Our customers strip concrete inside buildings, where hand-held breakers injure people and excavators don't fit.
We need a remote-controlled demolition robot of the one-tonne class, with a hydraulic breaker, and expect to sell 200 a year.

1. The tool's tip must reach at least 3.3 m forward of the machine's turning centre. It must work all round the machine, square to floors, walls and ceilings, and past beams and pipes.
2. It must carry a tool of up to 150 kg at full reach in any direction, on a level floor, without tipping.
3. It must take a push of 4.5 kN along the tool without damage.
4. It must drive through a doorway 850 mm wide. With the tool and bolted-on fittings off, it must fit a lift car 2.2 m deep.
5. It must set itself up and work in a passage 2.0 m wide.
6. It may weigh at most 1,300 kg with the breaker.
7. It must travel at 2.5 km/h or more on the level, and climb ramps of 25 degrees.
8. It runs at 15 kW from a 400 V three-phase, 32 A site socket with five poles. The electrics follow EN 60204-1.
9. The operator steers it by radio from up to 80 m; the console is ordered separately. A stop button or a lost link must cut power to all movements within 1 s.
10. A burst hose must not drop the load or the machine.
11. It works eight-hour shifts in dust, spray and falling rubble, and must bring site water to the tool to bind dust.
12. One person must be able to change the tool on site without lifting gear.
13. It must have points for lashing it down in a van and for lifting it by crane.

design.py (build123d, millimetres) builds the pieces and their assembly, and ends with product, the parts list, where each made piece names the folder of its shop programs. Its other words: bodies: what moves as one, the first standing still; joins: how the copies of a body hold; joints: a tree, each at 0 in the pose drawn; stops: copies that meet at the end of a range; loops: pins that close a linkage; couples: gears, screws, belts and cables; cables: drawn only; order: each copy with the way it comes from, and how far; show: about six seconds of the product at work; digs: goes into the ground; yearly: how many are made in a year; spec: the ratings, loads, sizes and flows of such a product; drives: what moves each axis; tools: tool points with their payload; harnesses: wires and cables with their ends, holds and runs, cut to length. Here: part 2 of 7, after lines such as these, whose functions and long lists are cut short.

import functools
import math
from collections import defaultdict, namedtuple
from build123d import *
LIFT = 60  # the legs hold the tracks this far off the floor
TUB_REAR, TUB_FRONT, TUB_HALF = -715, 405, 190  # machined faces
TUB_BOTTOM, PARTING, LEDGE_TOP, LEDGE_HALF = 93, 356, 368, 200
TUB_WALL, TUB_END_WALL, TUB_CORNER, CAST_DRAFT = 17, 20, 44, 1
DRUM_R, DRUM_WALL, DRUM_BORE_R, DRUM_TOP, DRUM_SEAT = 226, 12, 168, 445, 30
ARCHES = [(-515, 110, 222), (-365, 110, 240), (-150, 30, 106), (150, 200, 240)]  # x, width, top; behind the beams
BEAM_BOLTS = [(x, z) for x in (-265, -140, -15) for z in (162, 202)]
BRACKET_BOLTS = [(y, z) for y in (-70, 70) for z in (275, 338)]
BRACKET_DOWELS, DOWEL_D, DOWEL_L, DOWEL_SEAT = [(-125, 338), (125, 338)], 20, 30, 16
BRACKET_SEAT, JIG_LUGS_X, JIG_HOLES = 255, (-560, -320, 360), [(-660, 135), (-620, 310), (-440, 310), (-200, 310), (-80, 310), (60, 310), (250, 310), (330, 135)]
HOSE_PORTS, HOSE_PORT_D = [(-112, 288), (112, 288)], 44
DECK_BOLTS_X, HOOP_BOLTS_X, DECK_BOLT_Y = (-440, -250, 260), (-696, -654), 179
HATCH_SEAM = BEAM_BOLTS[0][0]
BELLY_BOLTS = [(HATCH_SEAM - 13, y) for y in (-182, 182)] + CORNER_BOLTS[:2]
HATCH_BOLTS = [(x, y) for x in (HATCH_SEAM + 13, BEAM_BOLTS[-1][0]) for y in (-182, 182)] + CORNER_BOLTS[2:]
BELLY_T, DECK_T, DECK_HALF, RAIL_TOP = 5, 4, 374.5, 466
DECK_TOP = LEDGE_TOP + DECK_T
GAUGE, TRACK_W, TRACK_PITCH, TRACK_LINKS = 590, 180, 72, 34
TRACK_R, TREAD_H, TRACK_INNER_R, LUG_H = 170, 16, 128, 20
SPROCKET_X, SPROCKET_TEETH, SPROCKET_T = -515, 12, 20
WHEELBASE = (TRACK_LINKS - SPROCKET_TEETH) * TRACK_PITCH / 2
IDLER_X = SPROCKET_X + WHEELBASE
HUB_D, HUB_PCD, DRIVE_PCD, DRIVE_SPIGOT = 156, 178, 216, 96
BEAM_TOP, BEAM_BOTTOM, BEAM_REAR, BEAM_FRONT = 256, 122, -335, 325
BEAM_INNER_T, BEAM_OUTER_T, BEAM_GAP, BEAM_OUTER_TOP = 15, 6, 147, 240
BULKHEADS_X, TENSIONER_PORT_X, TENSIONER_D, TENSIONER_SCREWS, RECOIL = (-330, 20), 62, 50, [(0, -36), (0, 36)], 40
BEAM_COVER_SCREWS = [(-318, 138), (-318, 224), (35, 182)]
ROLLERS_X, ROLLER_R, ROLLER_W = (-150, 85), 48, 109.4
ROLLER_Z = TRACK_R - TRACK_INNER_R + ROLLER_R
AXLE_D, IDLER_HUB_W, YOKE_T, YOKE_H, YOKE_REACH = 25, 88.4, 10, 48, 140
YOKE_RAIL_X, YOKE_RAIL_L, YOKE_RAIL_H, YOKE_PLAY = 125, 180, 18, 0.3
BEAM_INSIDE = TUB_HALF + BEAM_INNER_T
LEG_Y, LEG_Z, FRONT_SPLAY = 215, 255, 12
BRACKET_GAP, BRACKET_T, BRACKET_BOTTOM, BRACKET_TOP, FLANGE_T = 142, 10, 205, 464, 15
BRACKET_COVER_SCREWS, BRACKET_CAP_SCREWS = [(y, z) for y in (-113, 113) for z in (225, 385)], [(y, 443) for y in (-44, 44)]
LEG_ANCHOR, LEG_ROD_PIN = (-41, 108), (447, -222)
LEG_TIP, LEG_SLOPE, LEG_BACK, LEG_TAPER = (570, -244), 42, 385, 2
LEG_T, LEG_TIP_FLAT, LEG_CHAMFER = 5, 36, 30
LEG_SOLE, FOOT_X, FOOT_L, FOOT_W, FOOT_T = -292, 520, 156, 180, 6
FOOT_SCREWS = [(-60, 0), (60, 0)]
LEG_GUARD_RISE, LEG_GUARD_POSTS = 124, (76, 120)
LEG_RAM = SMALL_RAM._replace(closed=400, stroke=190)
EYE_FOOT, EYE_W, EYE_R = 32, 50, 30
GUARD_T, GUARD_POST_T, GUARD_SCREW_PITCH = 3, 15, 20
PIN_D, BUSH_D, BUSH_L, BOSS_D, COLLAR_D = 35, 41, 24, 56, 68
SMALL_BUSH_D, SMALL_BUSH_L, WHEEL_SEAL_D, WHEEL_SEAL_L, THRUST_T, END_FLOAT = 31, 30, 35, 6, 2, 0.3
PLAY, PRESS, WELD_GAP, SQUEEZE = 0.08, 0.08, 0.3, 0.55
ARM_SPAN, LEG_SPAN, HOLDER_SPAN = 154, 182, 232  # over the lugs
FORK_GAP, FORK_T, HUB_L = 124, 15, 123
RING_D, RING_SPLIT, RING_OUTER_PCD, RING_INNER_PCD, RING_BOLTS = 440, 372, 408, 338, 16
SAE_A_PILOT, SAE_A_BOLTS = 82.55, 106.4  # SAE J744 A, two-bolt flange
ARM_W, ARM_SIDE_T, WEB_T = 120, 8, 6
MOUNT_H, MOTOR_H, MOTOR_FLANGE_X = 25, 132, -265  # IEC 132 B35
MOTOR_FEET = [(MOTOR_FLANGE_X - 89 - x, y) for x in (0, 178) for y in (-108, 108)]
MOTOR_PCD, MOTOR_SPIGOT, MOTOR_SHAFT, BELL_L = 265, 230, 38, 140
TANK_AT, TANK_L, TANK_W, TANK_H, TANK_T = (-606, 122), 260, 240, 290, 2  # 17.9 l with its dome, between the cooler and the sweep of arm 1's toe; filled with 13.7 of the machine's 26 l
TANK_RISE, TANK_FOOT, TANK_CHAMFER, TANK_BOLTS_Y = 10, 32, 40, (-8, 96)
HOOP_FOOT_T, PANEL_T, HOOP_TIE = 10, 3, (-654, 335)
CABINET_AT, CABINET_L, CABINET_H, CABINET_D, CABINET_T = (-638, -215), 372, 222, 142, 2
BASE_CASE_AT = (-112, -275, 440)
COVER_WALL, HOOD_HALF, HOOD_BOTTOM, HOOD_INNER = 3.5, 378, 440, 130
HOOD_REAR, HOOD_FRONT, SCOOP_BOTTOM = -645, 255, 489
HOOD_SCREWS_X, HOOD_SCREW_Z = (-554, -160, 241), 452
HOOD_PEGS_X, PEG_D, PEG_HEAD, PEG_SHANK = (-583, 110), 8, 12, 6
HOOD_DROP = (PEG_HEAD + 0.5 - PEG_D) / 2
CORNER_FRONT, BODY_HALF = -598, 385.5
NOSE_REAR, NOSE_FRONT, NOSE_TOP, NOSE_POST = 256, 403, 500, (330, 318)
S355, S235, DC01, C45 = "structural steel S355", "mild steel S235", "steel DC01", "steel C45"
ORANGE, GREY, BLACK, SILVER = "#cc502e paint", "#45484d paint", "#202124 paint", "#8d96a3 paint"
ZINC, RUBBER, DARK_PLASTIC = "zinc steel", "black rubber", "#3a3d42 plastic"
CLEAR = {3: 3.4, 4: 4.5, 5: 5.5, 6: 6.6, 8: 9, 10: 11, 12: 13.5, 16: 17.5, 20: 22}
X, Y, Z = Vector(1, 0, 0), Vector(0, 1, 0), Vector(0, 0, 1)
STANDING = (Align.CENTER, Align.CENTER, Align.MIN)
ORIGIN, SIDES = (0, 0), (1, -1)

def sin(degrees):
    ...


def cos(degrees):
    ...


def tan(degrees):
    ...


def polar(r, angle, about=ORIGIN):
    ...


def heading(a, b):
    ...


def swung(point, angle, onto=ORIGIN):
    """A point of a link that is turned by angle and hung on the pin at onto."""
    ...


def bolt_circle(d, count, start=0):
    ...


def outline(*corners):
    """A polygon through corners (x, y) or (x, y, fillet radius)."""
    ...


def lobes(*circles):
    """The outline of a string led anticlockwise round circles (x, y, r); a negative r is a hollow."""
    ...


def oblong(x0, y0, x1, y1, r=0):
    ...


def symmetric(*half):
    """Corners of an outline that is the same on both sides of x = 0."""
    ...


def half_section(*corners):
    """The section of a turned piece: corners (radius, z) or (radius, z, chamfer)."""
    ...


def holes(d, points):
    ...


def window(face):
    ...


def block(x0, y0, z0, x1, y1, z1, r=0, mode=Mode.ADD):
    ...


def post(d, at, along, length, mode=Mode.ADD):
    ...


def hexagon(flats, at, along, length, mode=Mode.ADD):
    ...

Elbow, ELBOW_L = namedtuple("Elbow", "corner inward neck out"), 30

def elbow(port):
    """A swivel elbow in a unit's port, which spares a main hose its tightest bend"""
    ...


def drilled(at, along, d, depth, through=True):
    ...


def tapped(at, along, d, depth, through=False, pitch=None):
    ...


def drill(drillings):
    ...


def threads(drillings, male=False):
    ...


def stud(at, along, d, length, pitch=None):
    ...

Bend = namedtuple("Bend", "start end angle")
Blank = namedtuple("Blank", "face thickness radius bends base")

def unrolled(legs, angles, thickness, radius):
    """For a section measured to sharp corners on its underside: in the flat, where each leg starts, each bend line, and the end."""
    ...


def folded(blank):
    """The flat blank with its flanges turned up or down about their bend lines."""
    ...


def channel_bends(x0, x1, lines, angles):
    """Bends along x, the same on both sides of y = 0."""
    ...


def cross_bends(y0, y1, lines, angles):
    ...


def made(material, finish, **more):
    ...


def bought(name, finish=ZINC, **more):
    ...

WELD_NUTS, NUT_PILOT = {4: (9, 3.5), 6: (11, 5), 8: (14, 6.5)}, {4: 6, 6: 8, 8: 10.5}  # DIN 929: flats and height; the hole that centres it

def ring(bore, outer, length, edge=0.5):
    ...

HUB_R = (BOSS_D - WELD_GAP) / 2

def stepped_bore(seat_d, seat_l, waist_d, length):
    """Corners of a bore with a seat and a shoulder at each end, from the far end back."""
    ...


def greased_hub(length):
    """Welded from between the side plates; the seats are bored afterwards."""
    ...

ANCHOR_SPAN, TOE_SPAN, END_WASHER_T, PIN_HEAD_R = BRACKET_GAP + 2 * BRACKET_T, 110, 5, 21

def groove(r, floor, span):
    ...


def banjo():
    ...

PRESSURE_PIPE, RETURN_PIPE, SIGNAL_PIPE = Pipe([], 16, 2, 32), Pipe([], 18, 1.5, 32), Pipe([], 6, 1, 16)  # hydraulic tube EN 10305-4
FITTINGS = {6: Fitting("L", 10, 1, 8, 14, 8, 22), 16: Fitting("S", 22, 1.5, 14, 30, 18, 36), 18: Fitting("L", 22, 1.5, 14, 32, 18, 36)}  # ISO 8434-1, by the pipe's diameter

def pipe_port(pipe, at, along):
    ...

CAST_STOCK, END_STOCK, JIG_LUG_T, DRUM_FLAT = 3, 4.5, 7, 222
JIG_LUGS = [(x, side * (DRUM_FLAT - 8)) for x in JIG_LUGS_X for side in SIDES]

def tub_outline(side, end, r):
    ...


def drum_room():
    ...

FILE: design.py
@functools.cache
def baseplate_casting():
    deep, on_parting, room = PARTING - TUB_BOTTOM + CAST_STOCK, Pos(0, 0, PARTING), drum_room()
    proud, inside = CAST_STOCK + deep * tan(CAST_DRAFT), tub_outline(CAST_STOCK + TUB_WALL, CAST_STOCK + TUB_END_WALL, TUB_CORNER)
    with BuildPart() as casting:
        extrude(tub_outline(CAST_STOCK, CAST_STOCK, 26), -deep, taper=CAST_DRAFT)
        for x in {x for x, _ in BEAM_BOLTS}:  # pads for the track beams
            extrude(on_parting * oblong(x - 26, -TUB_HALF - proud, x + 26, TUB_HALF + proud, 7), -deep, taper=CAST_DRAFT)
        extrude(on_parting * oblong(TUB_REAR - END_STOCK, -158, TUB_FRONT + END_STOCK, 158, 7), BRACKET_SEAT - PARTING, taper=CAST_DRAFT)  # pads for the brackets
        extrude(on_parting * oblong(TUB_REAR - END_STOCK, -LEDGE_HALF, TUB_FRONT + END_STOCK, LEDGE_HALF, 26), LEDGE_TOP - PARTING + CAST_STOCK, taper=2 * CAST_DRAFT)
        for x in JIG_LUGS_X:  # by which it is held for machining
            extrude(on_parting * oblong(x - 20, -DRUM_R, x + 20, DRUM_R, 10), JIG_LUG_T, taper=2 * CAST_DRAFT)
        extrude(inside, -deep, taper=-CAST_DRAFT, mode=Mode.SUBTRACT)
        extrude(inside, 20, taper=-2 * CAST_DRAFT, mode=Mode.SUBTRACT)
        for x, width, top in ARCHES:
            arch = outline(*symmetric((width / 2 + 10, TUB_BOTTOM - 10), (width / 2, top, min(45, width / 3))))
            extrude(Plane.XZ * Pos(x, 0) * arch, LEDGE_HALF, both=True, mode=Mode.SUBTRACT)
        with BuildPart():  # the drum that carries the slew ring
            extrude(on_parting * Face(Wire.make_circle(DRUM_R)), DRUM_TOP - PARTING + CAST_STOCK, taper=1.5 * CAST_DRAFT)
            add(room, mode=Mode.SUBTRACT)
            extrude(Pos(0, 0, DRUM_TOP - DRUM_SEAT) * Face(Wire.make_circle(DRUM_BORE_R)), 2 * DRUM_SEAT, taper=-2 * CAST_DRAFT, mode=Mode.SUBTRACT)
    return casting.part


RING_OUTER_BOLTS = bolt_circle(RING_OUTER_PCD, RING_BOLTS, 180 / RING_BOLTS)
RING_INNER_BOLTS = bolt_circle(RING_INNER_PCD, RING_BOLTS, 180 / RING_BOLTS)
TUB_ENDS = ((TUB_REAR, X), (TUB_FRONT, -X))
BASEPLATE_HOLES = [
    *(tapped((*at, DRUM_TOP), -Z, 12, 21) for at in RING_OUTER_BOLTS),
    *(tapped((x, side * DECK_BOLT_Y, LEDGE_TOP), -Z, 8, 18) for x in DECK_BOLTS_X + HOOP_BOLTS_X for side in SIDES),
    *(tapped((*at, TUB_BOTTOM), Z, 8, 18) for at in BELLY_BOLTS + HATCH_BOLTS),
    *(tapped((x, side * TUB_HALF, z), Y * -side, 16, 22, through=True) for x, z in BEAM_BOLTS for side in SIDES),
    *(tapped((x, y, z), way, 20, 25, through=True) for x, way in TUB_ENDS for y, z in BRACKET_BOLTS),
    *(drilled((x, y, z), way, HOSE_PORT_D, 25) for x, way in TUB_ENDS for y, z in HOSE_PORTS)]
BASEPLATE_JIG_HOLES = [*(drilled((*at, PARTING + JIG_LUG_T), -Z, CLEAR[6], JIG_LUG_T) for at in JIG_LUGS),
                       *(drilled((x, side * TUB_HALF, z), Y * -side, CLEAR[6], 22) for x, z in JIG_HOLES for side in SIDES)]
DOWEL_HOLES = [drilled((x, y, z), way, DOWEL_D, 25) for x, way in TUB_ENDS for y, z in BRACKET_DOWELS]
BEAM_SEAT_TOP = BEAM_TOP + 14


@made("ductile iron", GREY)
def make_baseplate():
    with BuildPart() as plate:
        add(baseplate_casting())
        block(TUB_REAR, -DRUM_FLAT, TUB_BOTTOM, TUB_FRONT, DRUM_FLAT, DRUM_TOP, mode=Mode.INTERSECT)
        for side in SIDES:
            block(TUB_REAR, side * TUB_HALF, 0, TUB_FRONT, side * DRUM_R, BEAM_SEAT_TOP, mode=Mode.SUBTRACT)
        with BuildSketch(Plane.XY.offset(LEDGE_TOP)):
            Rectangle(-3 * TUB_REAR, 3 * DRUM_R)
            Circle(DRUM_R + 2, mode=Mode.SUBTRACT)
        extrude(amount=10, mode=Mode.SUBTRACT)
        drill(BASEPLATE_HOLES + BASEPLATE_JIG_HOLES + DOWEL_HOLES)
    return plate.part


BELLY_NOTCH = 15
HAND_HOLE = (SPROCKET_X + 15, 130, 56)  # middle, length and depth
HAND_COVER_BOLTS = [(-78, 160), (78, 160), (20, 120)]  # from the hole's middle and the robot's


def belly_sheet(rear, front, notches, *patterns):
    """notches: where a travel drive or a roller's lug comes down or a hand goes in, how wide and how deep."""
    with BuildPart() as plate:
        with BuildSketch():
            add(oblong(rear, -TUB_HALF - 4, front, TUB_HALF + 4, 8))
            for x, width, depth in notches:
                with Locations((x, TUB_HALF), (x, -TUB_HALF)):
                    RectangleRounded(width, 2 * depth, 8, mode=Mode.SUBTRACT)
            for d, points in patterns:
                holes(d, points)
        extrude(amount=BELLY_T)
    return plate.part


@made(S355, GREY)
def make_belly_plate():
    return belly_sheet(TUB_REAR, HATCH_SEAM - 0.5, [(SPROCKET_X, 220, BELLY_NOTCH), HAND_HOLE], (CLEAR[8], BELLY_BOLTS), (CLEAR[10], MOTOR_FEET),
                       (NUT_PILOT[8], hand_cover_bolts(*SIDES)))


def hand_cover_bolts(*sides):
    return [(HAND_HOLE[0] + x, side * y) for x, y in HAND_COVER_BOLTS for side in sides]


@made(S355, GREY)
def make_hand_cover():
    """With it off, a straight socket reaches both hose ends of a travel motor, and the power unit stays in"""
    edge = TUB_HALF - BELLY_NOTCH
    with BuildPart() as cover:
        with BuildSketch():
            add(outline((-90, edge, 6), (-90, 126, 6), (-8, 126, 6), (8, 108, 6), (32, 108, 6), (48, 126, 6), (90, 126, 6), (90, edge, 6)))
            holes(CLEAR[8], HAND_COVER_BOLTS)
        extrude(amount=GUARD_T)
    return cover.part


@made(S355, GREY)
def make_belly_hatch():
    """Opens the tub under pump, union, slew motor and valve block, where the hoses are screwed on; it has two drains"""
    return belly_sheet(HATCH_SEAM + 0.5, TUB_FRONT, [(x, 68, BELLY_NOTCH) for x in ROLLERS_X], (CLEAR[8], HATCH_BOLTS), (30, [(-180, 0), (300, 0)]))


TANK_BOLTS = [(TANK_AT[0] + x, TANK_AT[1] + TANK_W / 2 + y) for x in (-18, TANK_L + 18) for y in TANK_BOLTS_Y]
CABINET_BOLTS = [(x, 100) for x in (24, CABINET_L - 24)]  # along it, from its back
STAND_BOLTS = [(BASE_CASE_AT[0] + x, BASE_CASE_AT[1] + 22) for x in (-110, 70)]
FILTER_AT, FILTER_BOLTS = (185, -235), [(-52, -12), (-52, 12)]
FILTER_BOWL_R, FILTER_BOWL_Z = 37, 62  # its axis above the deck
FILTER_WAY, FILTER_WAY_R = 42, 15  # the room round that axis, and its corners
BASE_VALVE_X, BASE_VALVE_EARS = 320, 212


def deck_nuts(side):
    own = TANK_BOLTS if side > 0 else STAND_BOLTS + [(FILTER_AT[0] + x, FILTER_AT[1] + y) for x, y in FILTER_BOLTS]
    return own + [(x, side * y) for x, y in (HOOP_TIE, NOSE_POST, (BASE_VALVE_X, BASE_VALVE_EARS))]


def deck_blank(side):
    """The shelf over one track, with the rail that the hood is screwed to."""
    rear, front, width = TUB_REAR + 3, NOSE_FRONT - 8, DECK_HALF - 20
    (_, rail), (line,), edge = unrolled([DECK_HALF, RAIL_TOP - LEDGE_TOP], [90], DECK_T, 2 * DECK_T)

    def sided(points):
        return [(p[0], side * p[1], *p[2:]) for p in points]

    with BuildSketch() as flat:
        add(outline(*sided([(rear, 168), (front, 168), (front, width, 60), (HOOD_FRONT - 1, width), (HOOD_FRONT - 1, edge, 6),
                            (CORNER_FRONT + 2, edge, 6), (CORNER_FRONT + 2, width), (rear, width, 15)])))
        Circle(DRUM_R + 4, mode=Mode.SUBTRACT)
        holes(CLEAR[8], sided([(x, DECK_BOLT_Y) for x in DECK_BOLTS_X + HOOP_BOLTS_X]))
        holes(NUT_PILOT[8], deck_nuts(side))
        holes(NUT_PILOT[6], sided([(x, rail + HOOD_SCREW_Z - LEDGE_TOP) for x in HOOD_SCREWS_X]))
        holes(PEG_SHANK, sided([(x, rail + HOOD_SCREW_Z + HOOD_DROP - LEDGE_TOP) for x in HOOD_PEGS_X]))
        if side < 0:
            window(oblong(-538, -rail - HOOD_BOTTOM + LEDGE_TOP, -262, -edge - 10, 5))  # lets a driver straight at the cabinet's lower terminals
            sill = rail + DECK_T + FILTER_BOWL_Z - FILTER_WAY
            window(oblong(FILTER_AT[0] - FILTER_WAY, -sill, FILTER_AT[0] + FILTER_WAY, -edge - 20, FILTER_WAY_R))  # the filter's bowl is drawn out through it
            holes(CLEAR[8], [(CABINET_AT[0] + x, CABINET_AT[1] - y) for x, y in CABINET_BOLTS])
    return Blank(flat.face(), DECK_T, 2 * DECK_T, [Bend((CORNER_FRONT + 2, side * line), (HOOD_FRONT - 1, side * line), 90)], (-400, side * 250))


@made(S355, GREY)
def make_left_deck():
    with BuildPart() as deck:
        add(folded(deck_blank(1)))
    return deck.part


@made(S355, GREY)
def make_right_deck():
    with BuildPart() as deck:
        add(folded(deck_blank(-1)))
    return deck.part


# ======== Track units

def track_stations(phase):
    """A place at each pitch round the track, on the line of wheel centres, with y pointing outward."""
    straight, arc = (TRACK_LINKS - SPROCKET_TEETH) // 2, SPROCKET_TEETH // 2
    half = [Pos(WHEELBASE - (k + phase) * TRACK_PITCH, 0) for k in range(straight)] + [Rot(0, 0, (k + phase) * 180 / arc) for k in range(arc)]
    return half + [Pos(WHEELBASE, 0) * Rot(0, 0, 180) * place for place in half]


@bought("steel-corded rubber track 180 x 72 x 34", RUBBER, material="rubber", grams=21000)
def make_track():
    back = TRACK_R - TREAD_H
    tread = outline(*symmetric((17, back - 3), (11, TRACK_R)))
    lug = outline(*symmetric((7, TRACK_INNER_R - LUG_H), (13, TRACK_INNER_R + 2)))
    with BuildPart() as track:
        with BuildSketch():
            with Locations((WHEELBASE / 2, 0)):
                SlotCenterToCenter(WHEELBASE, 2 * back)
                SlotCenterToCenter(WHEELBASE, 2 * TRACK_INNER_R, mode=Mode.SUBTRACT)
        extrude(amount=TRACK_W / 2, both=True)
        add([at * Solid.extrude(Pos(0, 0, -TRACK_W / 2) * tread, Z * TRACK_W) for at in track_stations(0.5)])
        add([at * Solid.extrude(Pos(0, 0, z) * lug, Z * 16) for at in track_stations(0.5) for z in (-31, 15)])
        add([at * Solid.make_box(38, 40, 24, Plane((-19, TRACK_INNER_R - 5, -12))) for at in track_stations(0)], mode=Mode.SUBTRACT)
    return track.part


TRAVEL_DRIVE = "hydraulic travel motor with planetary gearbox 33:1, brake valve and spring brake, 750 Nm"
DRIVE_BOLTS, HUB_BOLTS = bolt_circle(DRIVE_PCD, 6), bolt_circle(HUB_PCD, 6)
DRIVE_FLANGE_T, DRIVE_BACK, DRIVE_FLAT, DRIVE_DRAIN = 15, -71, 28, (0, 45, -50)
DRIVE_PORTS, DRIVE_PORT_TOES = [tapped((0, -DRIVE_FLAT, z), Y, 14, 13, pitch=1.5) for z in (-59, -35)], (0, 10)  # they face down, over a hand hole; the angles of their hose ends
SPROCKET_SEAT = (GAUGE - SPROCKET_T) / 2 - BEAM_INSIDE
HUB_HOLES = [tapped((*at, SPROCKET_SEAT), -Z, 10, 16, through=True) for at in HUB_BOLTS]


@bought(TRAVEL_DRIVE, GREY, grams=8000, threads=threads(DRIVE_PORTS))
def make_travel_motor():
    with BuildPart() as motor:
        revolve(half_section((0, DRIVE_BACK), (DRIVE_SPIGOT / 2, DRIVE_BACK, 3), (DRIVE_SPIGOT / 2, 0), (120, 0), (120, DRIVE_FLANGE_T, 1), (70, DRIVE_FLANGE_T),
                             (70, 50), (40, 50), (40, 110), (0, 110)), Axis.Z)
        block(-50, -50, DRIVE_BACK, 50, -DRIVE_FLAT, -20, mode=Mode.SUBTRACT)
        block(-50, DRIVE_FLAT, DRIVE_BACK, 50, 50, -35, mode=Mode.SUBTRACT)
        hexagon(17, DRIVE_DRAIN, -Y, 20)
        drill([drilled((*at, 0), Z, CLEAR[10], DRIVE_FLANGE_T) for at in DRIVE_BOLTS] + DRIVE_PORTS)
    return motor.part


@bought("banjo hose end M14 x 1.5, 350 bar", grams=90, threads=stud((0, 0, 0), -Z, 14, 10, 1.5))
def make_track_banjo():
    return banjo()


@bought(TRAVEL_DRIVE, SILVER, grams=9000, threads=threads(HUB_HOLES))
def make_travel_hub():
    r = HUB_D / 2
    with BuildPart() as hub:
        revolve(half_section((40.05, 50.1), (r, 50.1, 1), (r, SPROCKET_SEAT - 16), (98, SPROCKET_SEAT - 16), (98, SPROCKET_SEAT), (r, SPROCKET_SEAT),
                             (r, 176, 5), (58, 176), (58, 179, 1), (0, 179), (0, 110.1), (40.05, 110.1)), Axis.Z)
        for at in bolt_circle(70, 2, 45):  # oil plugs
            hexagon(8, (*at, 179), -Z, 5, Mode.SUBTRACT)
        drill(HUB_HOLES)
    return hub.part


@made("wear steel 450 HB", GREY)
def make_sprocket():
    with BuildPart() as sprocket:
        with BuildSketch():
            Circle(TRACK_INNER_R)
            with PolarLocations(0, SPROCKET_TEETH):
                add(outline(*symmetric((19, TRACK_INNER_R - 4), (8, TRACK_INNER_R + 21, 7))))
            holes(HUB_D + 0.4, [ORIGIN])
            holes(CLEAR[10], HUB_BOLTS)
        extrude(amount=SPROCKET_T)
    return sprocket.part


def beam_features():
    """Lugs for the rollers, and the slot that clears the screws of the idler's axle."""
    for x in ROLLERS_X:
        add(lobes((x, ROLLER_Z, 22), (x + 55, BEAM_BOTTOM + 1, 0), (x - 55, BEAM_BOTTOM + 1, 0)))
    holes(CLEAR[12], [(x, ROLLER_Z) for x in ROLLERS_X])
    with Locations((BEAM_FRONT, TRACK_R)):
        SlotOverall(204, 22, mode=Mode.SUBTRACT)


@made(S355, GREY)
def make_beam_inner():
    drive = (SPROCKET_X, TRACK_R)
    with BuildPart() as plate:
        with BuildSketch():
            add(oblong(SPROCKET_X, BEAM_BOTTOM, BEAM_FRONT, BEAM_TOP + 10, 30))
            with Locations(drive):
                Circle(124)
            beam_features()
            holes(DRIVE_SPIGOT + 0.4, [drive])
            holes(10, [swung(at, 0, drive) for at in DRIVE_BOLTS])
            holes(CLEAR[16], BEAM_BOLTS)
            holes(28, [(TENSIONER_PORT_X, TRACK_R)])
        extrude(amount=BEAM_INNER_T)
    return plate.part


@made(S355, GREY)
def make_beam_outer():
    with BuildPart() as plate:
        with BuildSketch():
            add(outline((BEAM_REAR, BEAM_BOTTOM, 5), (BEAM_FRONT, BEAM_BOTTOM, 25), (BEAM_FRONT, BEAM_OUTER_TOP, 25), (BEAM_REAR, BEAM_OUTER_TOP)))
            beam_features()
            window(oblong(-295, 145, 12, 219, 12))
            holes(6, BEAM_COVER_SCREWS)
        extrude(amount=BEAM_OUTER_T)
    return plate.part


BULKHEAD_T = 8


@made(S355, GREY)
def make_bulkhead():
    with BuildPart() as plate:
        with BuildSketch():
            add(oblong(BEAM_INSIDE, 130, BEAM_INSIDE + BEAM_GAP, BEAM_OUTER_TOP - 4))
            holes(TENSIONER_D + 0.5, [(GAUGE / 2, TRACK_R)])
            holes(CLEAR[8], [(GAUGE / 2 + y, TRACK_R) for _, y in TENSIONER_SCREWS])
        extrude(amount=BULKHEAD_T)
    return plate.part


ROOF_L, ROOF_FALL, NOSE_L, NOSE_RISE = 470, 30, 254, 20


def beam_roof_blank():
    flat_top = BEAM_GAP + BEAM_OUTER_T - (BEAM_TOP - BEAM_OUTER_TOP) / tan(ROOF_FALL)
    _, lines, edge = unrolled([flat_top, 42], [-ROOF_FALL], GUARD_T, 2 * GUARD_T)
    return Blank(oblong(0, -ROOF_L / 2, edge, ROOF_L / 2), GUARD_T, 2 * GUARD_T, cross_bends(-ROOF_L / 2, ROOF_L / 2, lines, [-ROOF_FALL]), (10, 0))


@made(S355, GREY)
def make_beam_roof():
    with BuildPart() as roof:
        add(folded(beam_roof_blank()))
    return roof.part


def beam_nose_blank():
    _, lines, edge = unrolled([32, NOSE_RISE / sin(45)], [-45], GUARD_T, 2 * GUARD_T)
    return Blank(oblong(0, -edge, NOSE_L, edge), GUARD_T, 2 * GUARD_T, channel_bends(0, NOSE_L, lines, [-45]), (10, 0))


@made(S355, GREY)
def make_beam_nose():
    with BuildPart() as nose:
        add(folded(beam_nose_blank()))
    return nose.part


@made(S355, GREY)
def make_beam_cover():
    with BuildPart() as cover:
        with BuildSketch():
            add(oblong(BEAM_REAR + 3, BEAM_BOTTOM + 2, 48, BEAM_OUTER_TOP - 3, 5))
            holes(CLEAR[6], BEAM_COVER_SCREWS)
        extrude(amount=GUARD_T)
    return cover.part


def wheel_bore(width):
    return stepped_bore(WHEEL_SEAL_D, WHEEL_SEAL_L, SMALL_BUSH_D, width)


@made(C45, GREY)
def make_roller():
    middle = ROLLER_W / 2
    with BuildPart() as roller:
        revolve(half_section((ROLLER_R, 0, 2), *groove(ROLLER_R, ROLLER_R - LUG_H - 2, (middle - 33, middle + 33)), (ROLLER_R, ROLLER_W, 2), *wheel_bore(ROLLER_W)), Axis.Z)
    return roller.part


def axle_holes(length):
    return [tapped((0, 0, 0), Z, 12, 24), tapped((0, 0, length), -Z, 12, 24)]


def axle(length, journal):
    """The journal is hardened and ground."""
    r = (AXLE_D - PLAY) / 2
    with BuildPart() as shaft:
        revolve(half_section((0, 0), (17.5, 0, 1), (17.5, length - journal), (r, length - journal), (r, length, 1), (0, length)), Axis.Z)
        drill(axle_holes(length))
    return shaft.part


YOKE_W = BEAM_GAP - 1
IDLER_AXLE_L = YOKE_W - 2 * YOKE_T
ROLLER_JOURNAL, IDLER_JOURNAL = (width + 2 * (END_FLOAT + THRUST_T) for width in (ROLLER_W, IDLER_HUB_W))


@made(C45, "steel")
def make_roller_axle():
    return axle(BEAM_GAP, ROLLER_JOURNAL)


@made(C45, "steel")
def make_idler_axle():
    return axle(IDLER_AXLE_L, IDLER_JOURNAL)


@made(S355, GREY)
def make_idler():
    with BuildPart() as wheel:
        with BuildSketch():
            Circle(TRACK_INNER_R)
            holes(BOSS_D, [ORIGIN])
            holes(54, bolt_circle(156, 6))
        extrude(amount=SPROCKET_T)
    return wheel.part


@made(S355, GREY)
def make_idler_hub():
    with BuildPart() as hub:
        revolve(half_section((HUB_R, 0, 0.5), (HUB_R, IDLER_HUB_W, 0.5), *wheel_bore(IDLER_HUB_W)), Axis.Z)
    return hub.part


@made(S355, GREY)
def make_yoke_arm():
    with BuildPart() as arm:
        with BuildSketch():
            add(oblong(-YOKE_REACH, -YOKE_H / 2, YOKE_H / 2, YOKE_H / 2, 2))
            holes(CLEAR[12], [ORIGIN])
        extrude(amount=YOKE_T)
    return arm.part


@made(S355, GREY)
def make_yoke_bridge():
    with BuildPart() as bridge:
        with BuildSketch():
            with Locations((BEAM_INSIDE + BEAM_GAP / 2, TRACK_R)):
                Rectangle(YOKE_W, YOKE_H - 4)
            holes(16, [(GAUGE / 2, TRACK_R)])
        extrude(amount=FORK_T)
    return bridge.part


@made(S355, GREY)
def make_yoke_rail():
    """One over and one under each arm of the yoke: they carry the idler's load into the beam."""
    return strip(YOKE_RAIL_L, YOKE_RAIL_H, YOKE_T)


TENSIONER_L = IDLER_X - YOKE_REACH - FORK_T - BULKHEADS_X[1] - BULKHEAD_T
TENSIONER_PORT = (0, 40, TENSIONER_PORT_X - BULKHEADS_X[1] - BULKHEAD_T)
TENSIONER = "hydraulic track tensioner with check valve and recoil relief, plunger 32"
TENSIONER_HOLES = [tapped(TENSIONER_PORT, -Y, 14, 12, pitch=1.5), *(tapped((*at, 0), Z, 8, 14, through=True) for at in TENSIONER_SCREWS)]
PLUNGER_D, PLUNGER_FOOT, EXTENSION_L = 32, -10, 95


@bought(TENSIONER, SILVER, grams=1300, threads=threads(TENSIONER_HOLES))
def make_tensioner():
    floor, mouth, r = PLUNGER_FOOT - RECOIL, TENSIONER_L - RECOIL - 2, TENSIONER_D / 2
    with BuildPart() as barrel:
        revolve(half_section((0, floor - 10), (r, floor - 10, 2), (r, mouth, 2), (0, mouth)), Axis.Z)
        block(-r - 1, -46, 0, r + 1, 46, 14, 10)
        post(22, TENSIONER_PORT, -Y, 20)
        post(PLUNGER_D + PLAY, (0, 0, floor), Z, mouth - floor, Mode.SUBTRACT)
        drill(TENSIONER_HOLES)
    return barrel.part

@bought(TENSIONER, "chrome", grams=680, threads=stud((0, 0, TENSIONER_L), Z, 16, 14))
def make_tensioner_plunger():
    with BuildPart() as plunger:
        post(PLUNGER_D, (0, 0, PLUNGER_FOOT), Z, TENSIONER_L - PLUNGER_FOOT)
        post(16, (0, 0, TENSIONER_L), Z, 14)
    return plunger.part


@bought("long hose adaptor M14 x 1.5", grams=150, threads=stud((0, 0, 0), -Z, 14, 10, 1.5))
def make_port_extension():
    """Brings a tensioner's port through the beam into the tub."""
    with BuildPart() as adaptor:
        hexagon(17, (0, 0, 0), Z, EXTENSION_L)
        post(14, (0, 0, 0), -Z, 10)
        post(6, (0, 0, -10), Z, EXTENSION_L + 10, Mode.SUBTRACT)
    return adaptor.part


# ======== Outriggers

WALL_OUT = BRACKET_GAP / 2 + BRACKET_T
REAR_LEG_X = TUB_REAR - FLANGE_T - WALL_OUT
FRONT_LEG_X = TUB_FRONT + FLANGE_T + WALL_OUT / cos(FRONT_SPLAY) + LEG_Y * tan(FRONT_SPLAY) - 0.4
ACCESS_D = 48  # for a socket on the bracket's bolts


def splayed_x(y, forward):
    """Where a front wall, so far forward of its leg's middle, is y from the robot's middle."""
    return (y - LEG_Y + forward * sin(FRONT_SPLAY)) / cos(FRONT_SPLAY)


def half_wall(inner):
    """One side of a bracket's wall in the leg's frame, with the bores for leg and cylinder."""
    top = BRACKET_TOP - LEG_Z
    with BuildSketch() as wall:
        add(lobes((inner, BRACKET_BOTTOM - LEG_Z, 0), (0, 0, LEG_Z - BRACKET_BOTTOM), (-15, top - 30, 30), (inner, top, 0)))
        holes(PIN_D, [ORIGIN, LEG_ANCHOR])
    return wall.sketch


UPPER_BOLTS, HOSE_WAY, HOSE_WAY_D = BRACKET_BOLTS[1::2], (BRACKET_BOLTS[2], HOSE_PORTS[1]), 56


def hose_slot(bolt, way):
    """One smooth opening in a back wall for a leg's hoses and for the socket on the lower bolt"""
    return lobes((*bolt, ACCESS_D / 2), (*way, HOSE_WAY_D / 2))


def rear_wall(*patterns, slot=()):
    half = Pos(LEG_Y, LEG_Z) * half_wall(-LEG_Y)
    with BuildPart() as wall:
        with BuildSketch():
            add(half)
            if slot:
                window(hose_slot(*slot))
            mirror(about=Plane.YZ)
            for d, points in patterns:
                holes(d, points)
        extrude(amount=BRACKET_T)
    return wall.part


@made(S355, GREY)
def make_rear_back_wall():
    return rear_wall((ACCESS_D, UPPER_BOLTS), slot=HOSE_WAY)


@made(S355, GREY)
def make_rear_outer_wall():
    return rear_wall((ACCESS_D, BRACKET_BOLTS), (8, BRACKET_COVER_SCREWS + BRACKET_CAP_SCREWS))


def front_wall(forward, bolts, slot=()):
    def on_wall(points):
        return [(splayed_x(y, forward), z - LEG_Z) for y, z in points if y > 0]

    half = half_wall(splayed_x(0, forward + BRACKET_T / 2))
    with BuildPart() as wall:
        with BuildSketch():
            add(half)
            holes(ACCESS_D, on_wall(bolts))
            if slot:
                window(hose_slot(*on_wall(slot)))
        extrude(amount=BRACKET_T)
    return wall.part


@made(S355, GREY)
def make_front_back_wall():
    return front_wall(BRACKET_T / 2 - WALL_OUT, UPPER_BOLTS, HOSE_WAY)


@made(S355, GREY)
def make_front_outer_wall():
    return front_wall(WALL_OUT - BRACKET_T / 2, BRACKET_BOLTS)


@made(S355, GREY)
def make_bracket_flange():
    with BuildPart() as flange:
        with BuildSketch():
            add(outline(*symmetric((152, BRACKET_BOTTOM), (152, 360, 20), (66, BRACKET_TOP))))
            holes(CLEAR[20], BRACKET_BOLTS)
            holes(DOWEL_D, BRACKET_DOWELS)
            holes(HOSE_PORT_D, HOSE_PORTS)
        extrude(amount=FLANGE_T)
    return flange.part


@bought(f"ISO2338 {DOWEL_D}x{DOWEL_L}", "steel")
def make_bracket_dowel():
    """A pair takes the moment of one loaded leg off the bracket's bolts."""
    with BuildPart() as dowel:
        Cylinder(DOWEL_D / 2, DOWEL_L, align=STANDING)
        chamfer(dowel.edges().filter_by(GeomType.CIRCLE), 2)
    return dowel.part


LASHING_EYE_AT = (130, 120)  # from the baseplate's end and its middle


@made(S355, GREY)
def make_lashing_eye():
    """Hangs under a bracket's floor"""
    with BuildPart() as eye:
        with BuildSketch():
            add(lobes((0, -28, 30), (44, 0, 0), (-44, 0, 0)))
            holes(30, [(0, -28)])
        extrude(amount=FORK_T)
    return eye.part


BRACKET_FLOOR_HALF, BRACKET_LID_HALF = 150, 60


def front_tie(half):
    """Ties the flange to both pairs of splayed walls."""
    middle = FLANGE_T + 2 * WALL_OUT / cos(FRONT_SPLAY)
    side = middle + half * tan(FRONT_SPLAY)
    with BuildPart() as plate:
        extrude(outline((0, -half), (side, -half), (middle, 0), (side, half), (0, half)), WEB_T)
    return plate.part


@made(S355, GREY)
def make_front_floor():
    return front_tie(BRACKET_FLOOR_HALF)


@made(S355, GREY)
def make_front_lid():
    return front_tie(BRACKET_LID_HALF)


@made(S355, GREY)
def make_rear_floor():
    return strip(FLANGE_T + 2 * WALL_OUT, 2 * BRACKET_FLOOR_HALF, WEB_T)


@made(S355, GREY)
def make_rear_lid():
    """Ends on the outer wall in an open corner, which the weld fills."""
    return strip(FLANGE_T + 2 * WALL_OUT - WEB_T, 2 * BRACKET_LID_HALF, WEB_T)


def bracket_cap_blank():
    half = BRACKET_LID_HALF - 2
    (_, lip), lines, edge = unrolled([FLANGE_T + 2 * WALL_OUT, 42], [-90], GUARD_T, 2 * GUARD_T)
    with BuildSketch() as flat:
        add(oblong(FLANGE_T, -half, edge, half, 6))
        holes(CLEAR[8], [(lip + BRACKET_TOP + WEB_T - z, y) for y, z in BRACKET_CAP_SCREWS])
    return Blank(flat.face(), GUARD_T, 2 * GUARD_T, cross_bends(-half, half, lines, [-90]), (50, 0))


@made(S355, GREY)
def make_bracket_cap():
    """A wear plate between the rear legs' guards, where the mains lead drags."""
    with BuildPart() as cap:
        add(folded(bracket_cap_blank()))
    return cap.part


@made(S355, GREY)
def make_bracket_ring():
    return ring(PIN_D, COLLAR_D, LEG_SPAN / 2 - WALL_OUT)


@made(S355, GREY)
def make_bracket_cover():
    with BuildPart() as cover:
        with BuildSketch():
            add(oblong(-128, 210, 128, 400, 12))
            holes(CLEAR[8], BRACKET_COVER_SCREWS)
        extrude(amount=GUARD_T)
    return cover.part


LEG_SHELL = Pos(LEG_TIP) * Rot(0, 0, 180 - LEG_SLOPE) * Rot(90, 0, 0) * Pos(0, 0, -LEG_T)  # the shell's own frame: x from the toe up its back
LEG_BELLY_AT, LEG_BELLY_FALL, LEG_BELLY_L, LEG_BELLY_T, TOE_BOSS_D = (14, -50), 28, 400, 4, 50
LEG_NECK, LEG_NECK_R = (108, 28), 50  # the hollow that clears the anchor pin when the leg is up


def on_shell(point):
    """A point of the leg's side view as (along, under) its back."""
    at = (LEG_SHELL.inverse() * Pos(point[:2])).position
    return at.X, -at.Z


def leg_half_width(along):
    return LEG_TIP_FLAT / 2 + LEG_CHAMFER * cos(45) / cos(LEG_TAPER) + along * tan(LEG_TAPER)


def leg_blank():
    """A tapering channel with chamfered corners, open at the root where the cylinder comes in."""
    starts, lines, _ = unrolled([0, LEG_CHAMFER, 0], [-45, -45], LEG_T, 2 * LEG_T)
    corner, shoulder = LEG_CHAMFER * cos(45), starts[2] + 8

    def flat(along, out):
        return swung((along, out), LEG_TAPER, (0, LEG_TIP_FLAT / 2))

    def side(point):
        along, under = on_shell(point)
        return flat((along + (corner + LEG_T / 2) * sin(LEG_TAPER)) / cos(LEG_TAPER), starts[2] + under - corner)

    upper = [(0, 0), (LEG_BACK, 0), flat(LEG_BACK, -8), flat(LEG_BACK, shoulder), side((215, -2))]
    neck = [(*side((160, -24)), 20), (*side(LEG_NECK), -LEG_NECK_R)]
    lower = [side((455, LEG_SOLE)), side((556, LEG_SOLE)), flat(0, shoulder), flat(0, -8)]
    with BuildSketch() as sheet:
        add(lobes(*((*p, 0) for p in upper), *neck, (*side(ORIGIN), 45), *((*p, 0) for p in lower)))
        holes(BOSS_D + 0.2, [side(ORIGIN)])
        holes(TOE_BOSS_D + 0.2, [side(LEG_ROD_PIN)])
        mirror(about=Plane.XZ)
    bends = [Bend(*((x, hand * y) for x, y in (flat(0, line), flat(LEG_BACK, line))), -45) for line in reversed(lines) for hand in SIDES]
    return Blank(sheet.face(), LEG_T, 2 * LEG_T, bends, (100, 0))


@made(S355, GREY)
def make_leg():
    with BuildPart() as leg:
        add(folded(leg_blank()))
    return leg.part


@made(S355, GREY)
def make_leg_belly():
    root, toe = (leg_half_width(on_shell(polar(s, -LEG_BELLY_FALL, LEG_BELLY_AT))[0]) - 0.15 for s in (0, LEG_BELLY_L))
    with BuildPart() as plate:
        extrude(outline((0, -root), (LEG_BELLY_L, -toe), (LEG_BELLY_L, toe), (0, root)), LEG_BELLY_T)
    return plate.part


@made(S355, GREY)
def make_toe_plate():
    """Closes the leg's end, down to the foot."""
    half, corner = leg_half_width(0) - 0.1, LEG_CHAMFER * cos(45)
    deep = (LEG_TIP[1] - LEG_SOLE) / cos(LEG_SLOPE) - LEG_T
    with BuildPart() as plate:
        with BuildSketch():
            add(outline(*symmetric((half, -deep), (half, -corner, 2 * LEG_T), (half - corner, 0, 2 * LEG_T))))
            with Locations((0, -deep)):
                SlotCenterToCenter(54, 40, rotation=90, mode=Mode.SUBTRACT)
        extrude(amount=LEG_T)
    return plate.part


LEG_HUB_L, TOE_BOSS_L, ANCHOR_SPACER_L = BRACKET_GAP - 1, (TOE_SPAN - EYE_W - 1) / 2, (BRACKET_GAP - EYE_W) / 2 - 0.5


@made(S355, GREY)
def make_leg_hub():
    return greased_hub(LEG_HUB_L)


@made(S355, GREY)
def make_toe_boss():
    return ring(PIN_D, TOE_BOSS_D - WELD_GAP, TOE_BOSS_L)


@made(S355, ZINC)
def make_anchor_spacer():
    return ring(PIN_D + 0.1, 40, ANCHOR_SPACER_L)


def foot_blank():
    _, (line,), edge = unrolled([FOOT_L / 2, 30], [45], FOOT_T, 2.5 * FOOT_T)
    with BuildSketch() as flat:
        RectangleRounded(2 * edge, FOOT_W, 15)
        holes(CLEAR[10], FOOT_SCREWS)
        with GridLocations(2 * edge, 80, 2, 2):
            RectangleRounded(20, 18, 4, mode=Mode.SUBTRACT)
    return Blank(flat.face(), FOOT_T, 2.5 * FOOT_T, cross_bends(-FOOT_W / 2, FOOT_W / 2, [-line, line], [45, 45]), ORIGIN)


@made(S355, GREY)
def make_foot():
    with BuildPart() as foot:
        add(folded(foot_blank()))
    return foot.part


@bought("bolt-on rubber pad 140 x 180 with two M10 studs", RUBBER, grams=700, threads=[t for at in FOOT_SCREWS for t in stud((*at, 0), Z, 10, 20)])
def make_foot_pad():
    with BuildPart() as pad:
        block(-70, -FOOT_W / 2, FOOT_T - LEG_SOLE - LEG_Z - LIFT, 70, FOOT_W / 2, 0, 12)
        for at in FOOT_SCREWS:
            post(10, (*at, 0), Z, 20)
    return pad.part


LEG_RAM_FALL = -heading(LEG_ANCHOR, LEG_ROD_PIN)


def leg_guard_blank():
    """Rides on the cylinder, x from its base pin; the shoulder closes the top of the bracket."""
    (_, _, skirt), lines, _ = unrolled([40, 37, 0], [-45, -45], GUARD_T, 2 * GUARD_T)
    start, end, knee, shoulder = 2, 320, -11, -160
    half = [(end, skirt + 45, 8), (245, skirt + 118, 20), (24, skirt + 118, 8), (24, skirt + 70), (start, skirt + 45), (start, 33), (-22, 33), (-22, 56, 5), (shoulder, 56, 8)]
    with BuildSketch() as flat:
        add(outline(*half, *((c[0], -c[1], *c[2:]) for c in reversed(half))))
        holes(CLEAR[8], [(x, 0) for x in LEG_GUARD_POSTS])
    bends = [Bend((knee, -33), (knee, 33), -round(LEG_RAM_FALL)), *channel_bends(start, end, lines, [-45, -45])]
    return Blank(flat.face(), GUARD_T, 2 * GUARD_T, bends, (160, 0))


@made(S355, GREY)
def make_leg_guard():
    with BuildPart() as guard:
        add(folded(leg_guard_blank()))
    return guard.part


GUARD_POST_L = LEG_GUARD_RISE - GUARD_T - LEG_RAM.outer / 2
GUARD_POST_HOLES = [tapped((0, 0, GUARD_POST_L), -Z, 8, 16)]


@made(S355, SILVER)
def make_guard_post():
    with BuildPart() as pillar:
        revolve(half_section((0, 0), (9.5, 0, 0.5), (9.5, GUARD_POST_L, 0.5), (0, GUARD_POST_L)), Axis.Z)
        drill(GUARD_POST_HOLES)
    return pillar.part


# ======== Power unit: z runs forward from the motor's flange

MOTOR = "induction motor 400 V 15 kW 2900 rpm, IEC 132 B35"
PUMP = "variable load-sensing axial piston pump 18 cm3, 250 bar, SAE A"
MOTOR_BOLTS = bolt_circle(MOTOR_PCD, 4, 45)
PUMP_BOLTS = bolt_circle(SAE_A_BOLTS, 2)
MOTOR_HOLES = [tapped((*at, 0), -Z, 12, 16, through=True) for at in MOTOR_BOLTS]
BELL_HOLES = [tapped((*at, BELL_L), -Z, 10, 18, through=True) for at in PUMP_BOLTS]
MOTOR_FOOT_T, BELL_FLANGE_T, PUMP_FLANGE_T = 15, 14, 12
MOTOR_TERMINALS = (-55, 162, -125)
PUMP_SUCTION, PUMP_OUTLET, PUMP_SIGNAL, PUMP_DRAIN, PUMP_CASE_PORT = (100, 0, 65), Elbow((-72, 0, 95), X, 36, Z * cos(15) - Y * sin(15)), (0, -62, 150), (18, 64, 30), (53, 20, 145)


@bought(MOTOR, "#4a5d78 paint", grams=52000, threads=threads(MOTOR_HOLES))
def make_motor():
    with BuildPart() as motor:
        revolve(half_section((0, -385), (104, -385, 18), (112, -310), (112, -16), (150, -16), (150, 0), (MOTOR_SPIGOT / 2, 0), (MOTOR_SPIGOT / 2, 4, 0.5),
                             (19.05, 4), (19.05, -40), (62, -40), (62, -280), (0, -280)), Axis.Z)
        with BuildSketch(Plane.XY.offset(-300)):  # cooling fins
            with PolarLocations(118, 23, -20, 230):
                Rectangle(18, 4)
        extrude(amount=270)
        block(-128, -MOTOR_H, -290, 128, MOTOR_FOOT_T - MOTOR_H, -66)
        block(-60, -MOTOR_H, -290, 60, -90, -66)
        block(MOTOR_TERMINALS[0], 100, -180, 55, 188, -70, 8)
        drill(MOTOR_HOLES + [drilled((y, -MOTOR_H, x - MOTOR_FLANGE_X), Y, 12, MOTOR_FOOT_T) for x, y in MOTOR_FEET])
    return motor.part


@bought(MOTOR, "steel", grams=16000)
def make_motor_rotor():
    with BuildPart() as rotor:
        revolve(half_section((0, -279.8), (61.5, -279.8), (61.5, -40.2), (MOTOR_SHAFT / 2, -40.2), (MOTOR_SHAFT / 2, 80, 1), (0, 80)), Axis.Z)
        block(-5, 0, 10, 5, MOTOR_SHAFT / 2 + 3, 76)  # key DIN 6885 10 x 8
    return rotor.part


@bought("jaw coupling size 28, clamp hubs with keyways, bores 38 and 19", "aluminium", grams=900)
def make_jaw_coupling():
    with BuildPart() as coupling:
        revolve(half_section((MOTOR_SHAFT / 2, 40), (33, 40, 1), *groove(33, 31, (82, 98)), (33, 132, 1), (9.5, 132), (9.5, 80), (MOTOR_SHAFT / 2, 80)), Axis.Z)
        block(-5, 0, 40, 5, MOTOR_SHAFT / 2 + 3.3, 80, mode=Mode.SUBTRACT)
        block(-2.4, 0, 100, 2.4, 11.8, 132, mode=Mode.SUBTRACT)
    return coupling.part


@bought("bell housing VDMA 24561, 300 flange to SAE A", "aluminium", grams=3400, threads=threads(BELL_HOLES))
def make_bell_housing():
    pilot, spigot = SAE_A_PILOT / 2 + 0.03, MOTOR_SPIGOT / 2 + 0.03
    with BuildPart() as bell:
        revolve(half_section((spigot, 0), (150, 0), (150, BELL_FLANGE_T), (96, BELL_FLANGE_T), (76, BELL_L), (pilot, BELL_L), (pilot, BELL_L - 18),
                             (71, BELL_L - 18), (90, 5), (spigot, 5)), Axis.Z)
        drill(BELL_HOLES + [drilled((*at, 0), Z, CLEAR[12], BELL_FLANGE_T) for at in MOTOR_BOLTS])
    return bell.part


def sae_flange():
    return lobes((SAE_A_BOLTS / 2, 0, 13), (0, 1, 47), (-SAE_A_BOLTS / 2, 0, 13), (0, -1, 47))


@bought(PUMP, BLACK, grams=11000)
def make_pump():
    with BuildPart() as pump:
        extrude(sae_flange(), PUMP_FLANGE_T)
        post(SAE_A_PILOT, (0, 0, 0), -Z, 6)
        block(-41, -52, PUMP_FLANGE_T, 41, 56, 165, 22)
        block(-24, -78, 60, 24, -50, PUMP_SIGNAL[2], 4)  # compensator
        block(38, -21, 74, 126, 21, 116, 8)  # suction elbow
        post(38, PUMP_SUCTION, Z, 12)
        elbow(PUMP_OUTLET)
        hexagon(17, PUMP_CASE_PORT, -X, 12)
        hexagon(19, PUMP_DRAIN, -Y, 16)
        post(19.1, (0, 0, -6), Z, 66, Mode.SUBTRACT)
        drill([drilled((*at, 0), Z, CLEAR[10], PUMP_FLANGE_T) for at in PUMP_BOLTS])
    return pump.part


@bought(PUMP, "steel", grams=220)
def make_pump_shaft():
    with BuildPart() as shaft:
        post(19, (0, 0, -40), Z, 99.8)
        block(-2.4, 0, -36, 2.4, 11.5, -10)
    return shaft.part


@bought("rubber mount 50 x 25, M10 stud and M10 hole", RUBBER, grams=130, threads=stud((0, 0, MOUNT_H), Z, 10, 28) + threads([tapped((0, 0, 0), Z, 10, 14)]))
def make_motor_mount():
    with BuildPart() as mount:
        revolve(half_section((5, 0), (25, 0), (25, MOUNT_H), (5, MOUNT_H), (5, MOUNT_H + 28), (0, MOUNT_H + 28), (0, 14), (5, 14)), Axis.Z)
    return mount.part


TANK_TOP_PORTS = {"filter": (-12, -82), "sensor": (70, -82)}
TANK_OUTLET, TANK_PLUG, TANK_GLASS, TANK_DRAIN = (-86, 34), (32, 29), (32, 225), (-14, 75)  # from a wall's middle, and above the floor
DOME_AT, DOME_D, DOME_H = (-90, -80), 70, 84
TANK_PORT_D, SUCTION_PORT_D, BAFFLE_X = 40, 50, 10
TANK_COVER_AT, FLAT_SEAL_T, FLAT_SEAL_FREE = (BAFFLE_X, 17), 1.6, 2
TANK_COVER_SCREWS = [(x, y) for x in (-84, -28, 28, 84) for y in (-47, 47)]


def tank_tub_blank():
    """The floor and the inner wall."""
    (_, wall), (line,), edge = unrolled([TANK_W / 2, TANK_H], [90], TANK_T, TANK_T)
    with BuildSketch() as flat:
        add(oblong(-TANK_L / 2, -edge, TANK_L / 2, TANK_W / 2))
        holes(TANK_PORT_D, [(TANK_DRAIN[0], -wall - TANK_DRAIN[1])])
    return Blank(flat.face(), TANK_T, TANK_T, [Bend((-TANK_L / 2, -line), (TANK_L / 2, -line), 90)], ORIGIN)


@made(DC01, BLACK)
def make_tank_tub():
    with BuildPart() as tub:
        add(folded(tank_tub_blank()))
    return tub.part


def tank_end_blank(side):
    """The rear (side 1) or front wall, with its foot turned outward."""
    (_, wall), lines, edge = unrolled([TANK_FOOT, TANK_RISE + TANK_H + TANK_T], [90], TANK_T, TANK_T)
    outer, heel, floor = side * TANK_W / 2, side * (TANK_BOLTS_Y[0] - 22), wall + TANK_RISE
    with BuildSketch() as flat:
        add(outline((0, heel), (floor, heel), (floor, -outer), (edge, -outer), (edge, outer - side * TANK_CHAMFER), (edge - TANK_CHAMFER, outer), (0, outer)))
        holes(CLEAR[8], [(14, side * y) for y in TANK_BOLTS_Y])
        if side < 0:
            for d, (y, z) in ((SUCTION_PORT_D, TANK_OUTLET), (TANK_PORT_D, TANK_PLUG), (TANK_PORT_D, TANK_GLASS)):
                holes(d, [(floor + z, -y)])
    return Blank(flat.face(), TANK_T, TANK_T, cross_bends(heel, outer, lines, [90]), (5, 0))


@made(DC01, BLACK)
def make_tank_end():
    with BuildPart() as end:
        add(folded(tank_end_blank(1)))
    return end.part


@made(DC01, BLACK)
def make_tank_front():
    with BuildPart() as front:
        add(folded(tank_end_blank(-1)))
    return front.part


@made(DC01, "steel")
def make_tank_baffle():
    """Sends the returning oil round by the outer wall before it reaches the strainer."""
    with BuildPart() as baffle:
        extrude(outline((10, 0), (175, 0), (175, 240, 20), (0, 240), (0, 10)), TANK_T)
    return baffle.part


def tank_opening():
    return oblong(-76, -36, 76, 36, 14)


def tank_top_blank():
    """The top and the outer wall, chamfered under the hood."""
    angles = [-45, -45]
    _, lines, edge = unrolled([TANK_W / 2 - TANK_T - TANK_CHAMFER, TANK_CHAMFER / cos(45), TANK_H - TANK_T - TANK_CHAMFER], angles, TANK_T, TANK_T)
    with BuildSketch() as flat:
        add(oblong(-TANK_L / 2, -TANK_W / 2, TANK_L / 2, edge))
        holes(TANK_PORT_D, TANK_TOP_PORTS.values())
        holes(DOME_D - 4 * TANK_T, [DOME_AT])
        with Locations(TANK_COVER_AT):
            window(tank_opening())
            holes(NUT_PILOT[6], TANK_COVER_SCREWS)
    return Blank(flat.face(), TANK_T, TANK_T, channel_bends(-TANK_L / 2, TANK_L / 2, lines, angles)[::2], (-120, 0))


@made(DC01, BLACK)
def make_tank_top():
    with BuildPart() as top:
        add(folded(tank_top_blank()))
    return top.part


@made(S235, BLACK)
def make_tank_dome():
    """Lifts the breather above the oil on a 30 degree slope in any direction. Filled to the glass, the tank has 4.1 l of air,
    for the 2.3 l that the rods displace and 1 l of warming."""
    with BuildPart() as dome:
        with BuildSketch():
            Circle(DOME_D / 2)
            holes(DOME_D - 2 * TANK_T, [ORIGIN])
        extrude(amount=DOME_H)
    return dome.part


@made(DC01, BLACK)
def make_dome_top():
    with BuildPart() as top:
        with BuildSketch():
            Circle(DOME_D / 2)
            holes(TANK_PORT_D, [ORIGIN])
        extrude(amount=TANK_T)
    return top.part


def tank_cover_plate(thickness, opened):
    with BuildPart() as plate:
        with BuildSketch():
            RectangleRounded(190, 114, 10)
            holes(CLEAR[6], TANK_COVER_SCREWS)
            if opened:
                window(tank_opening())
        extrude(amount=thickness)
    return plate.part


@made(S235, BLACK)
def make_tank_cover():
    """Comes off for cleaning, on both sides of the baffle."""
    return tank_cover_plate(GUARD_T, False)


@made("rubber NBR", RUBBER)
def make_tank_gasket():
    """Drawn free; the cover squeezes it by a fifth."""
    return tank_cover_plate(FLAT_SEAL_FREE, True)


TANK_BOSS_H = 10
TANK_STUD = stud((0, 0, 0), -Z, 33, 14, 2)


def boss_thread(d):
    return threads([tapped((0, 0, TANK_BOSS_H), -Z, d, TANK_BOSS_H + 4, pitch=2)])


def tank_boss(d, hole):
    neck, collar = (hole - WELD_GAP) / 2, hole / 2 + 4
    with BuildPart() as boss:
        revolve(half_section((d / 2, -4), (neck, -4, 0.5), (neck, 0), (collar, 0), (collar, TANK_BOSS_H, 0.5), (d / 2, TANK_BOSS_H)), Axis.Z)
    return boss.part


@made(S355, BLACK, threads=boss_thread(33))
def make_tank_boss():
    return tank_boss(33, TANK_PORT_D)


@made(S355, BLACK, threads=boss_thread(42))
def make_suction_boss():
    return tank_boss(42, SUCTION_PORT_D)


@bought("magnetic drain plug M33 x 2", grams=150, threads=TANK_STUD)
def make_drain_plug():
    with BuildPart() as plug:
        revolve(half_section((0, -14), (16.5, -14), (16.5, 0), (20, 0), (20, 5, 1), (0, 5)), Axis.Z)
        hexagon(17, (0, 0, 5), -Z, 9, Mode.SUBTRACT)
    return plug.part


@bought("oil sight glass M33 x 2", "aluminium", inside="clear", grams=40, threads=TANK_STUD)
def make_sight_glass():
    with BuildPart() as glass:
        post(33, (0, 0, 0), -Z, 14)
        hexagon(38, (0, 0, 0), Z, 8)
        post(24, (0, 0, 8), -Z, 3, Mode.SUBTRACT)
    return glass.part


RETURN_PORT = (0, -52, 22)


@bought("tank-top return filter 10 um, 60 l/min, M33 x 2", "aluminium", grams=900, threads=TANK_STUD)
def make_return_filter():
    with BuildPart() as body:
        revolve(half_section((0, -210), (15, -210), (15, -14), (16.5, -14), (16.5, 0), (36, 0, 2), (36, 44, 4), (0, 44)), Axis.Z)
        hexagon(30, (0, 0, 44), Z, 8)
        hexagon(30, RETURN_PORT, Y, 22)
    return body.part


@bought("filler breather M33 x 2", "black plastic", grams=90, threads=TANK_STUD)
def make_breather():
    with BuildPart() as cap:
        revolve(half_section((0, -14), (16.5, -14), (16.5, 0), (22, 0), (22, 12), (30, 12), (30, 42, 5), (0, 42)), Axis.Z)
    return cap.part


OIL_SENSOR_SOCKET = (0, -28, 16)


@bought("oil level and temperature sensor 24 V, M33 x 2", grams=160, threads=TANK_STUD)
def make_oil_sensor():
    with BuildPart() as sensor:
        revolve(half_section((0, -170), (6, -170), (6, -14), (16.5, -14), (16.5, 0), (0, 0)), Axis.Z)
        hexagon(41, (0, 0, 0), Z, 28)
        post(12, OIL_SENSOR_SOCKET, Y, 10)
    return sensor.part


STRAINER_KNEE, STRAINER_WAY = Vector(0, 0, 38), Vector(sin(55), 0, cos(55))
STRAINER_TAIL = tuple(STRAINER_KNEE + STRAINER_WAY * 42)


@bought("suction strainer with hose elbow DN32, M42 x 2", grams=380, threads=stud((0, 0, 0), -Z, 42, 14, 2))
def make_strainer():
    """1.1 m/s at full flow; 44 mm of oil cover it on a 30 degree slope with all rods out."""
    with BuildPart() as strainer:
        revolve(half_section((0, -125), (19, -125), (19, -14), (21, -14), (21, 60, 6), (0, 60)), Axis.Z)
        hexagon(50, (0, 0, 0), Z, 10)
        post(38, STRAINER_TAIL, -STRAINER_WAY, 42)
    return strainer.part


DRAIN_TAILS = {"Case": ((32, 0, 30), X), "Left": ((0, -32, 30), -Y), "Right": ((0, 0, 62), Z)}


@bought("cross adaptor M33 x 2 for three leak-oil hoses", grams=320, threads=TANK_STUD)
def make_drain_adaptor():
    with BuildPart() as adaptor:
        post(33, (0, 0, 0), -Z, 14)
        hexagon(41, (0, 0, 0), Z, 10)
        block(-14, -14, 10, 14, 14, 46, 3)
        for at, way in DRAIN_TAILS.values():
            hexagon(17, at, -way, 20)
            post(8, at, -way, 32, Mode.SUBTRACT)
        post(12, (0, 0, -14), Z, 50, Mode.SUBTRACT)
    return adaptor.part


FILTER_PORT_Z = 33
FILTER_INLET, FILTER_OUTLET = Elbow((20, 87, FILTER_PORT_Z), -Y, 67, -Z), pipe_port(PRESSURE_PIPE, (40, -8, FILTER_PORT_Z), -X)


@bought("pressure filter 10 um, 60 l/min, 280 bar", SILVER, grams=3200, threads=threads([FILTER_OUTLET]))
def make_pressure_filter():
    """With the right hood off, its bowl is unscrewed by the hexagon and drawn straight out over the track."""
    with BuildPart() as body:
        block(-64, -24, 0, 0, 24, 8, 6)
        block(-40, -26, 0, 40, 26, FILTER_BOWL_Z + 40, 6)
        revolve(Plane((0, -26, FILTER_BOWL_Z), z_dir=-Y) * half_section((0, 0), (FILTER_BOWL_R, 0), (FILTER_BOWL_R, 100, 10), (0, 100)), Axis((0, 0, FILTER_BOWL_Z), Y))
        hexagon(27, (0, -126, FILTER_BOWL_Z), -Y, 9)
        elbow(FILTER_INLET)
        drill([drilled((*at, 0), Z, CLEAR[8], 8) for at in FILTER_BOLTS] + [FILTER_OUTLET])
    return body.part


BASE_SECTIONS = [40 * k for k in range(-3, 4)]
BASE_VALVE_SOCKET, BASE_VALVE_PORT_Z, BASE_VALVE_PORT_X = (27, -160, 40), -28, 31
BASE_VALVE_INLET = pipe_port(PRESSURE_PIPE, (-12, -160, FILTER_PORT_Z), Y)
BASE_VALVE_MAINS = [Elbow((0, side * 143, BASE_VALVE_PORT_Z - 16), Z, 32, -X) for side in SIDES]  # pressure and return
BASE_VALVE_LINES = {"signal in": 20, "signal out": -20, "left tension": 100, "right tension": -100}


@bought("proportional valve block, 7 sections with main and port reliefs and reduced outlets for the tensioners, 24 V 0.8 A coils, 250 bar", "#55595f paint",
        grams=13000, threads=threads([BASE_VALVE_INLET]))
def make_base_valves():
    with BuildPart() as valves:
        block(-45, -160, -12, 45, 160, 58, 4)
        block(-20, -BASE_VALVE_EARS - 14, 0, 20, BASE_VALVE_EARS + 14, 8, 5)
        for main in BASE_VALVE_MAINS:
            elbow(main)
        for y in BASE_VALVE_LINES.values():
            hexagon(14, (0, y, BASE_VALVE_PORT_Z), Z, 16)
        for y in BASE_SECTIONS:
            for row in SIDES:
                post(34, (22 * row, y, 58), Z, 48)
                hexagon(17, (BASE_VALVE_PORT_X * row, y, BASE_VALVE_PORT_Z), Z, 16)
        drill([drilled((0, side * BASE_VALVE_EARS, 0), Z, CLEAR[8], 8) for side in SIDES] + [BASE_VALVE_INLET])
    return valves.part


def filter_pipe():
    start, end = (Vector(*at, DECK_TOP) + hole.at - hole.along * FITTINGS[PRESSURE_PIPE.d].seat for at, hole in ((FILTER_AT, FILTER_OUTLET), ((BASE_VALVE_X, 0), BASE_VALVE_INLET)))
    return PRESSURE_PIPE._replace(points=[start, (end.X, start.Y, start.Z), end])
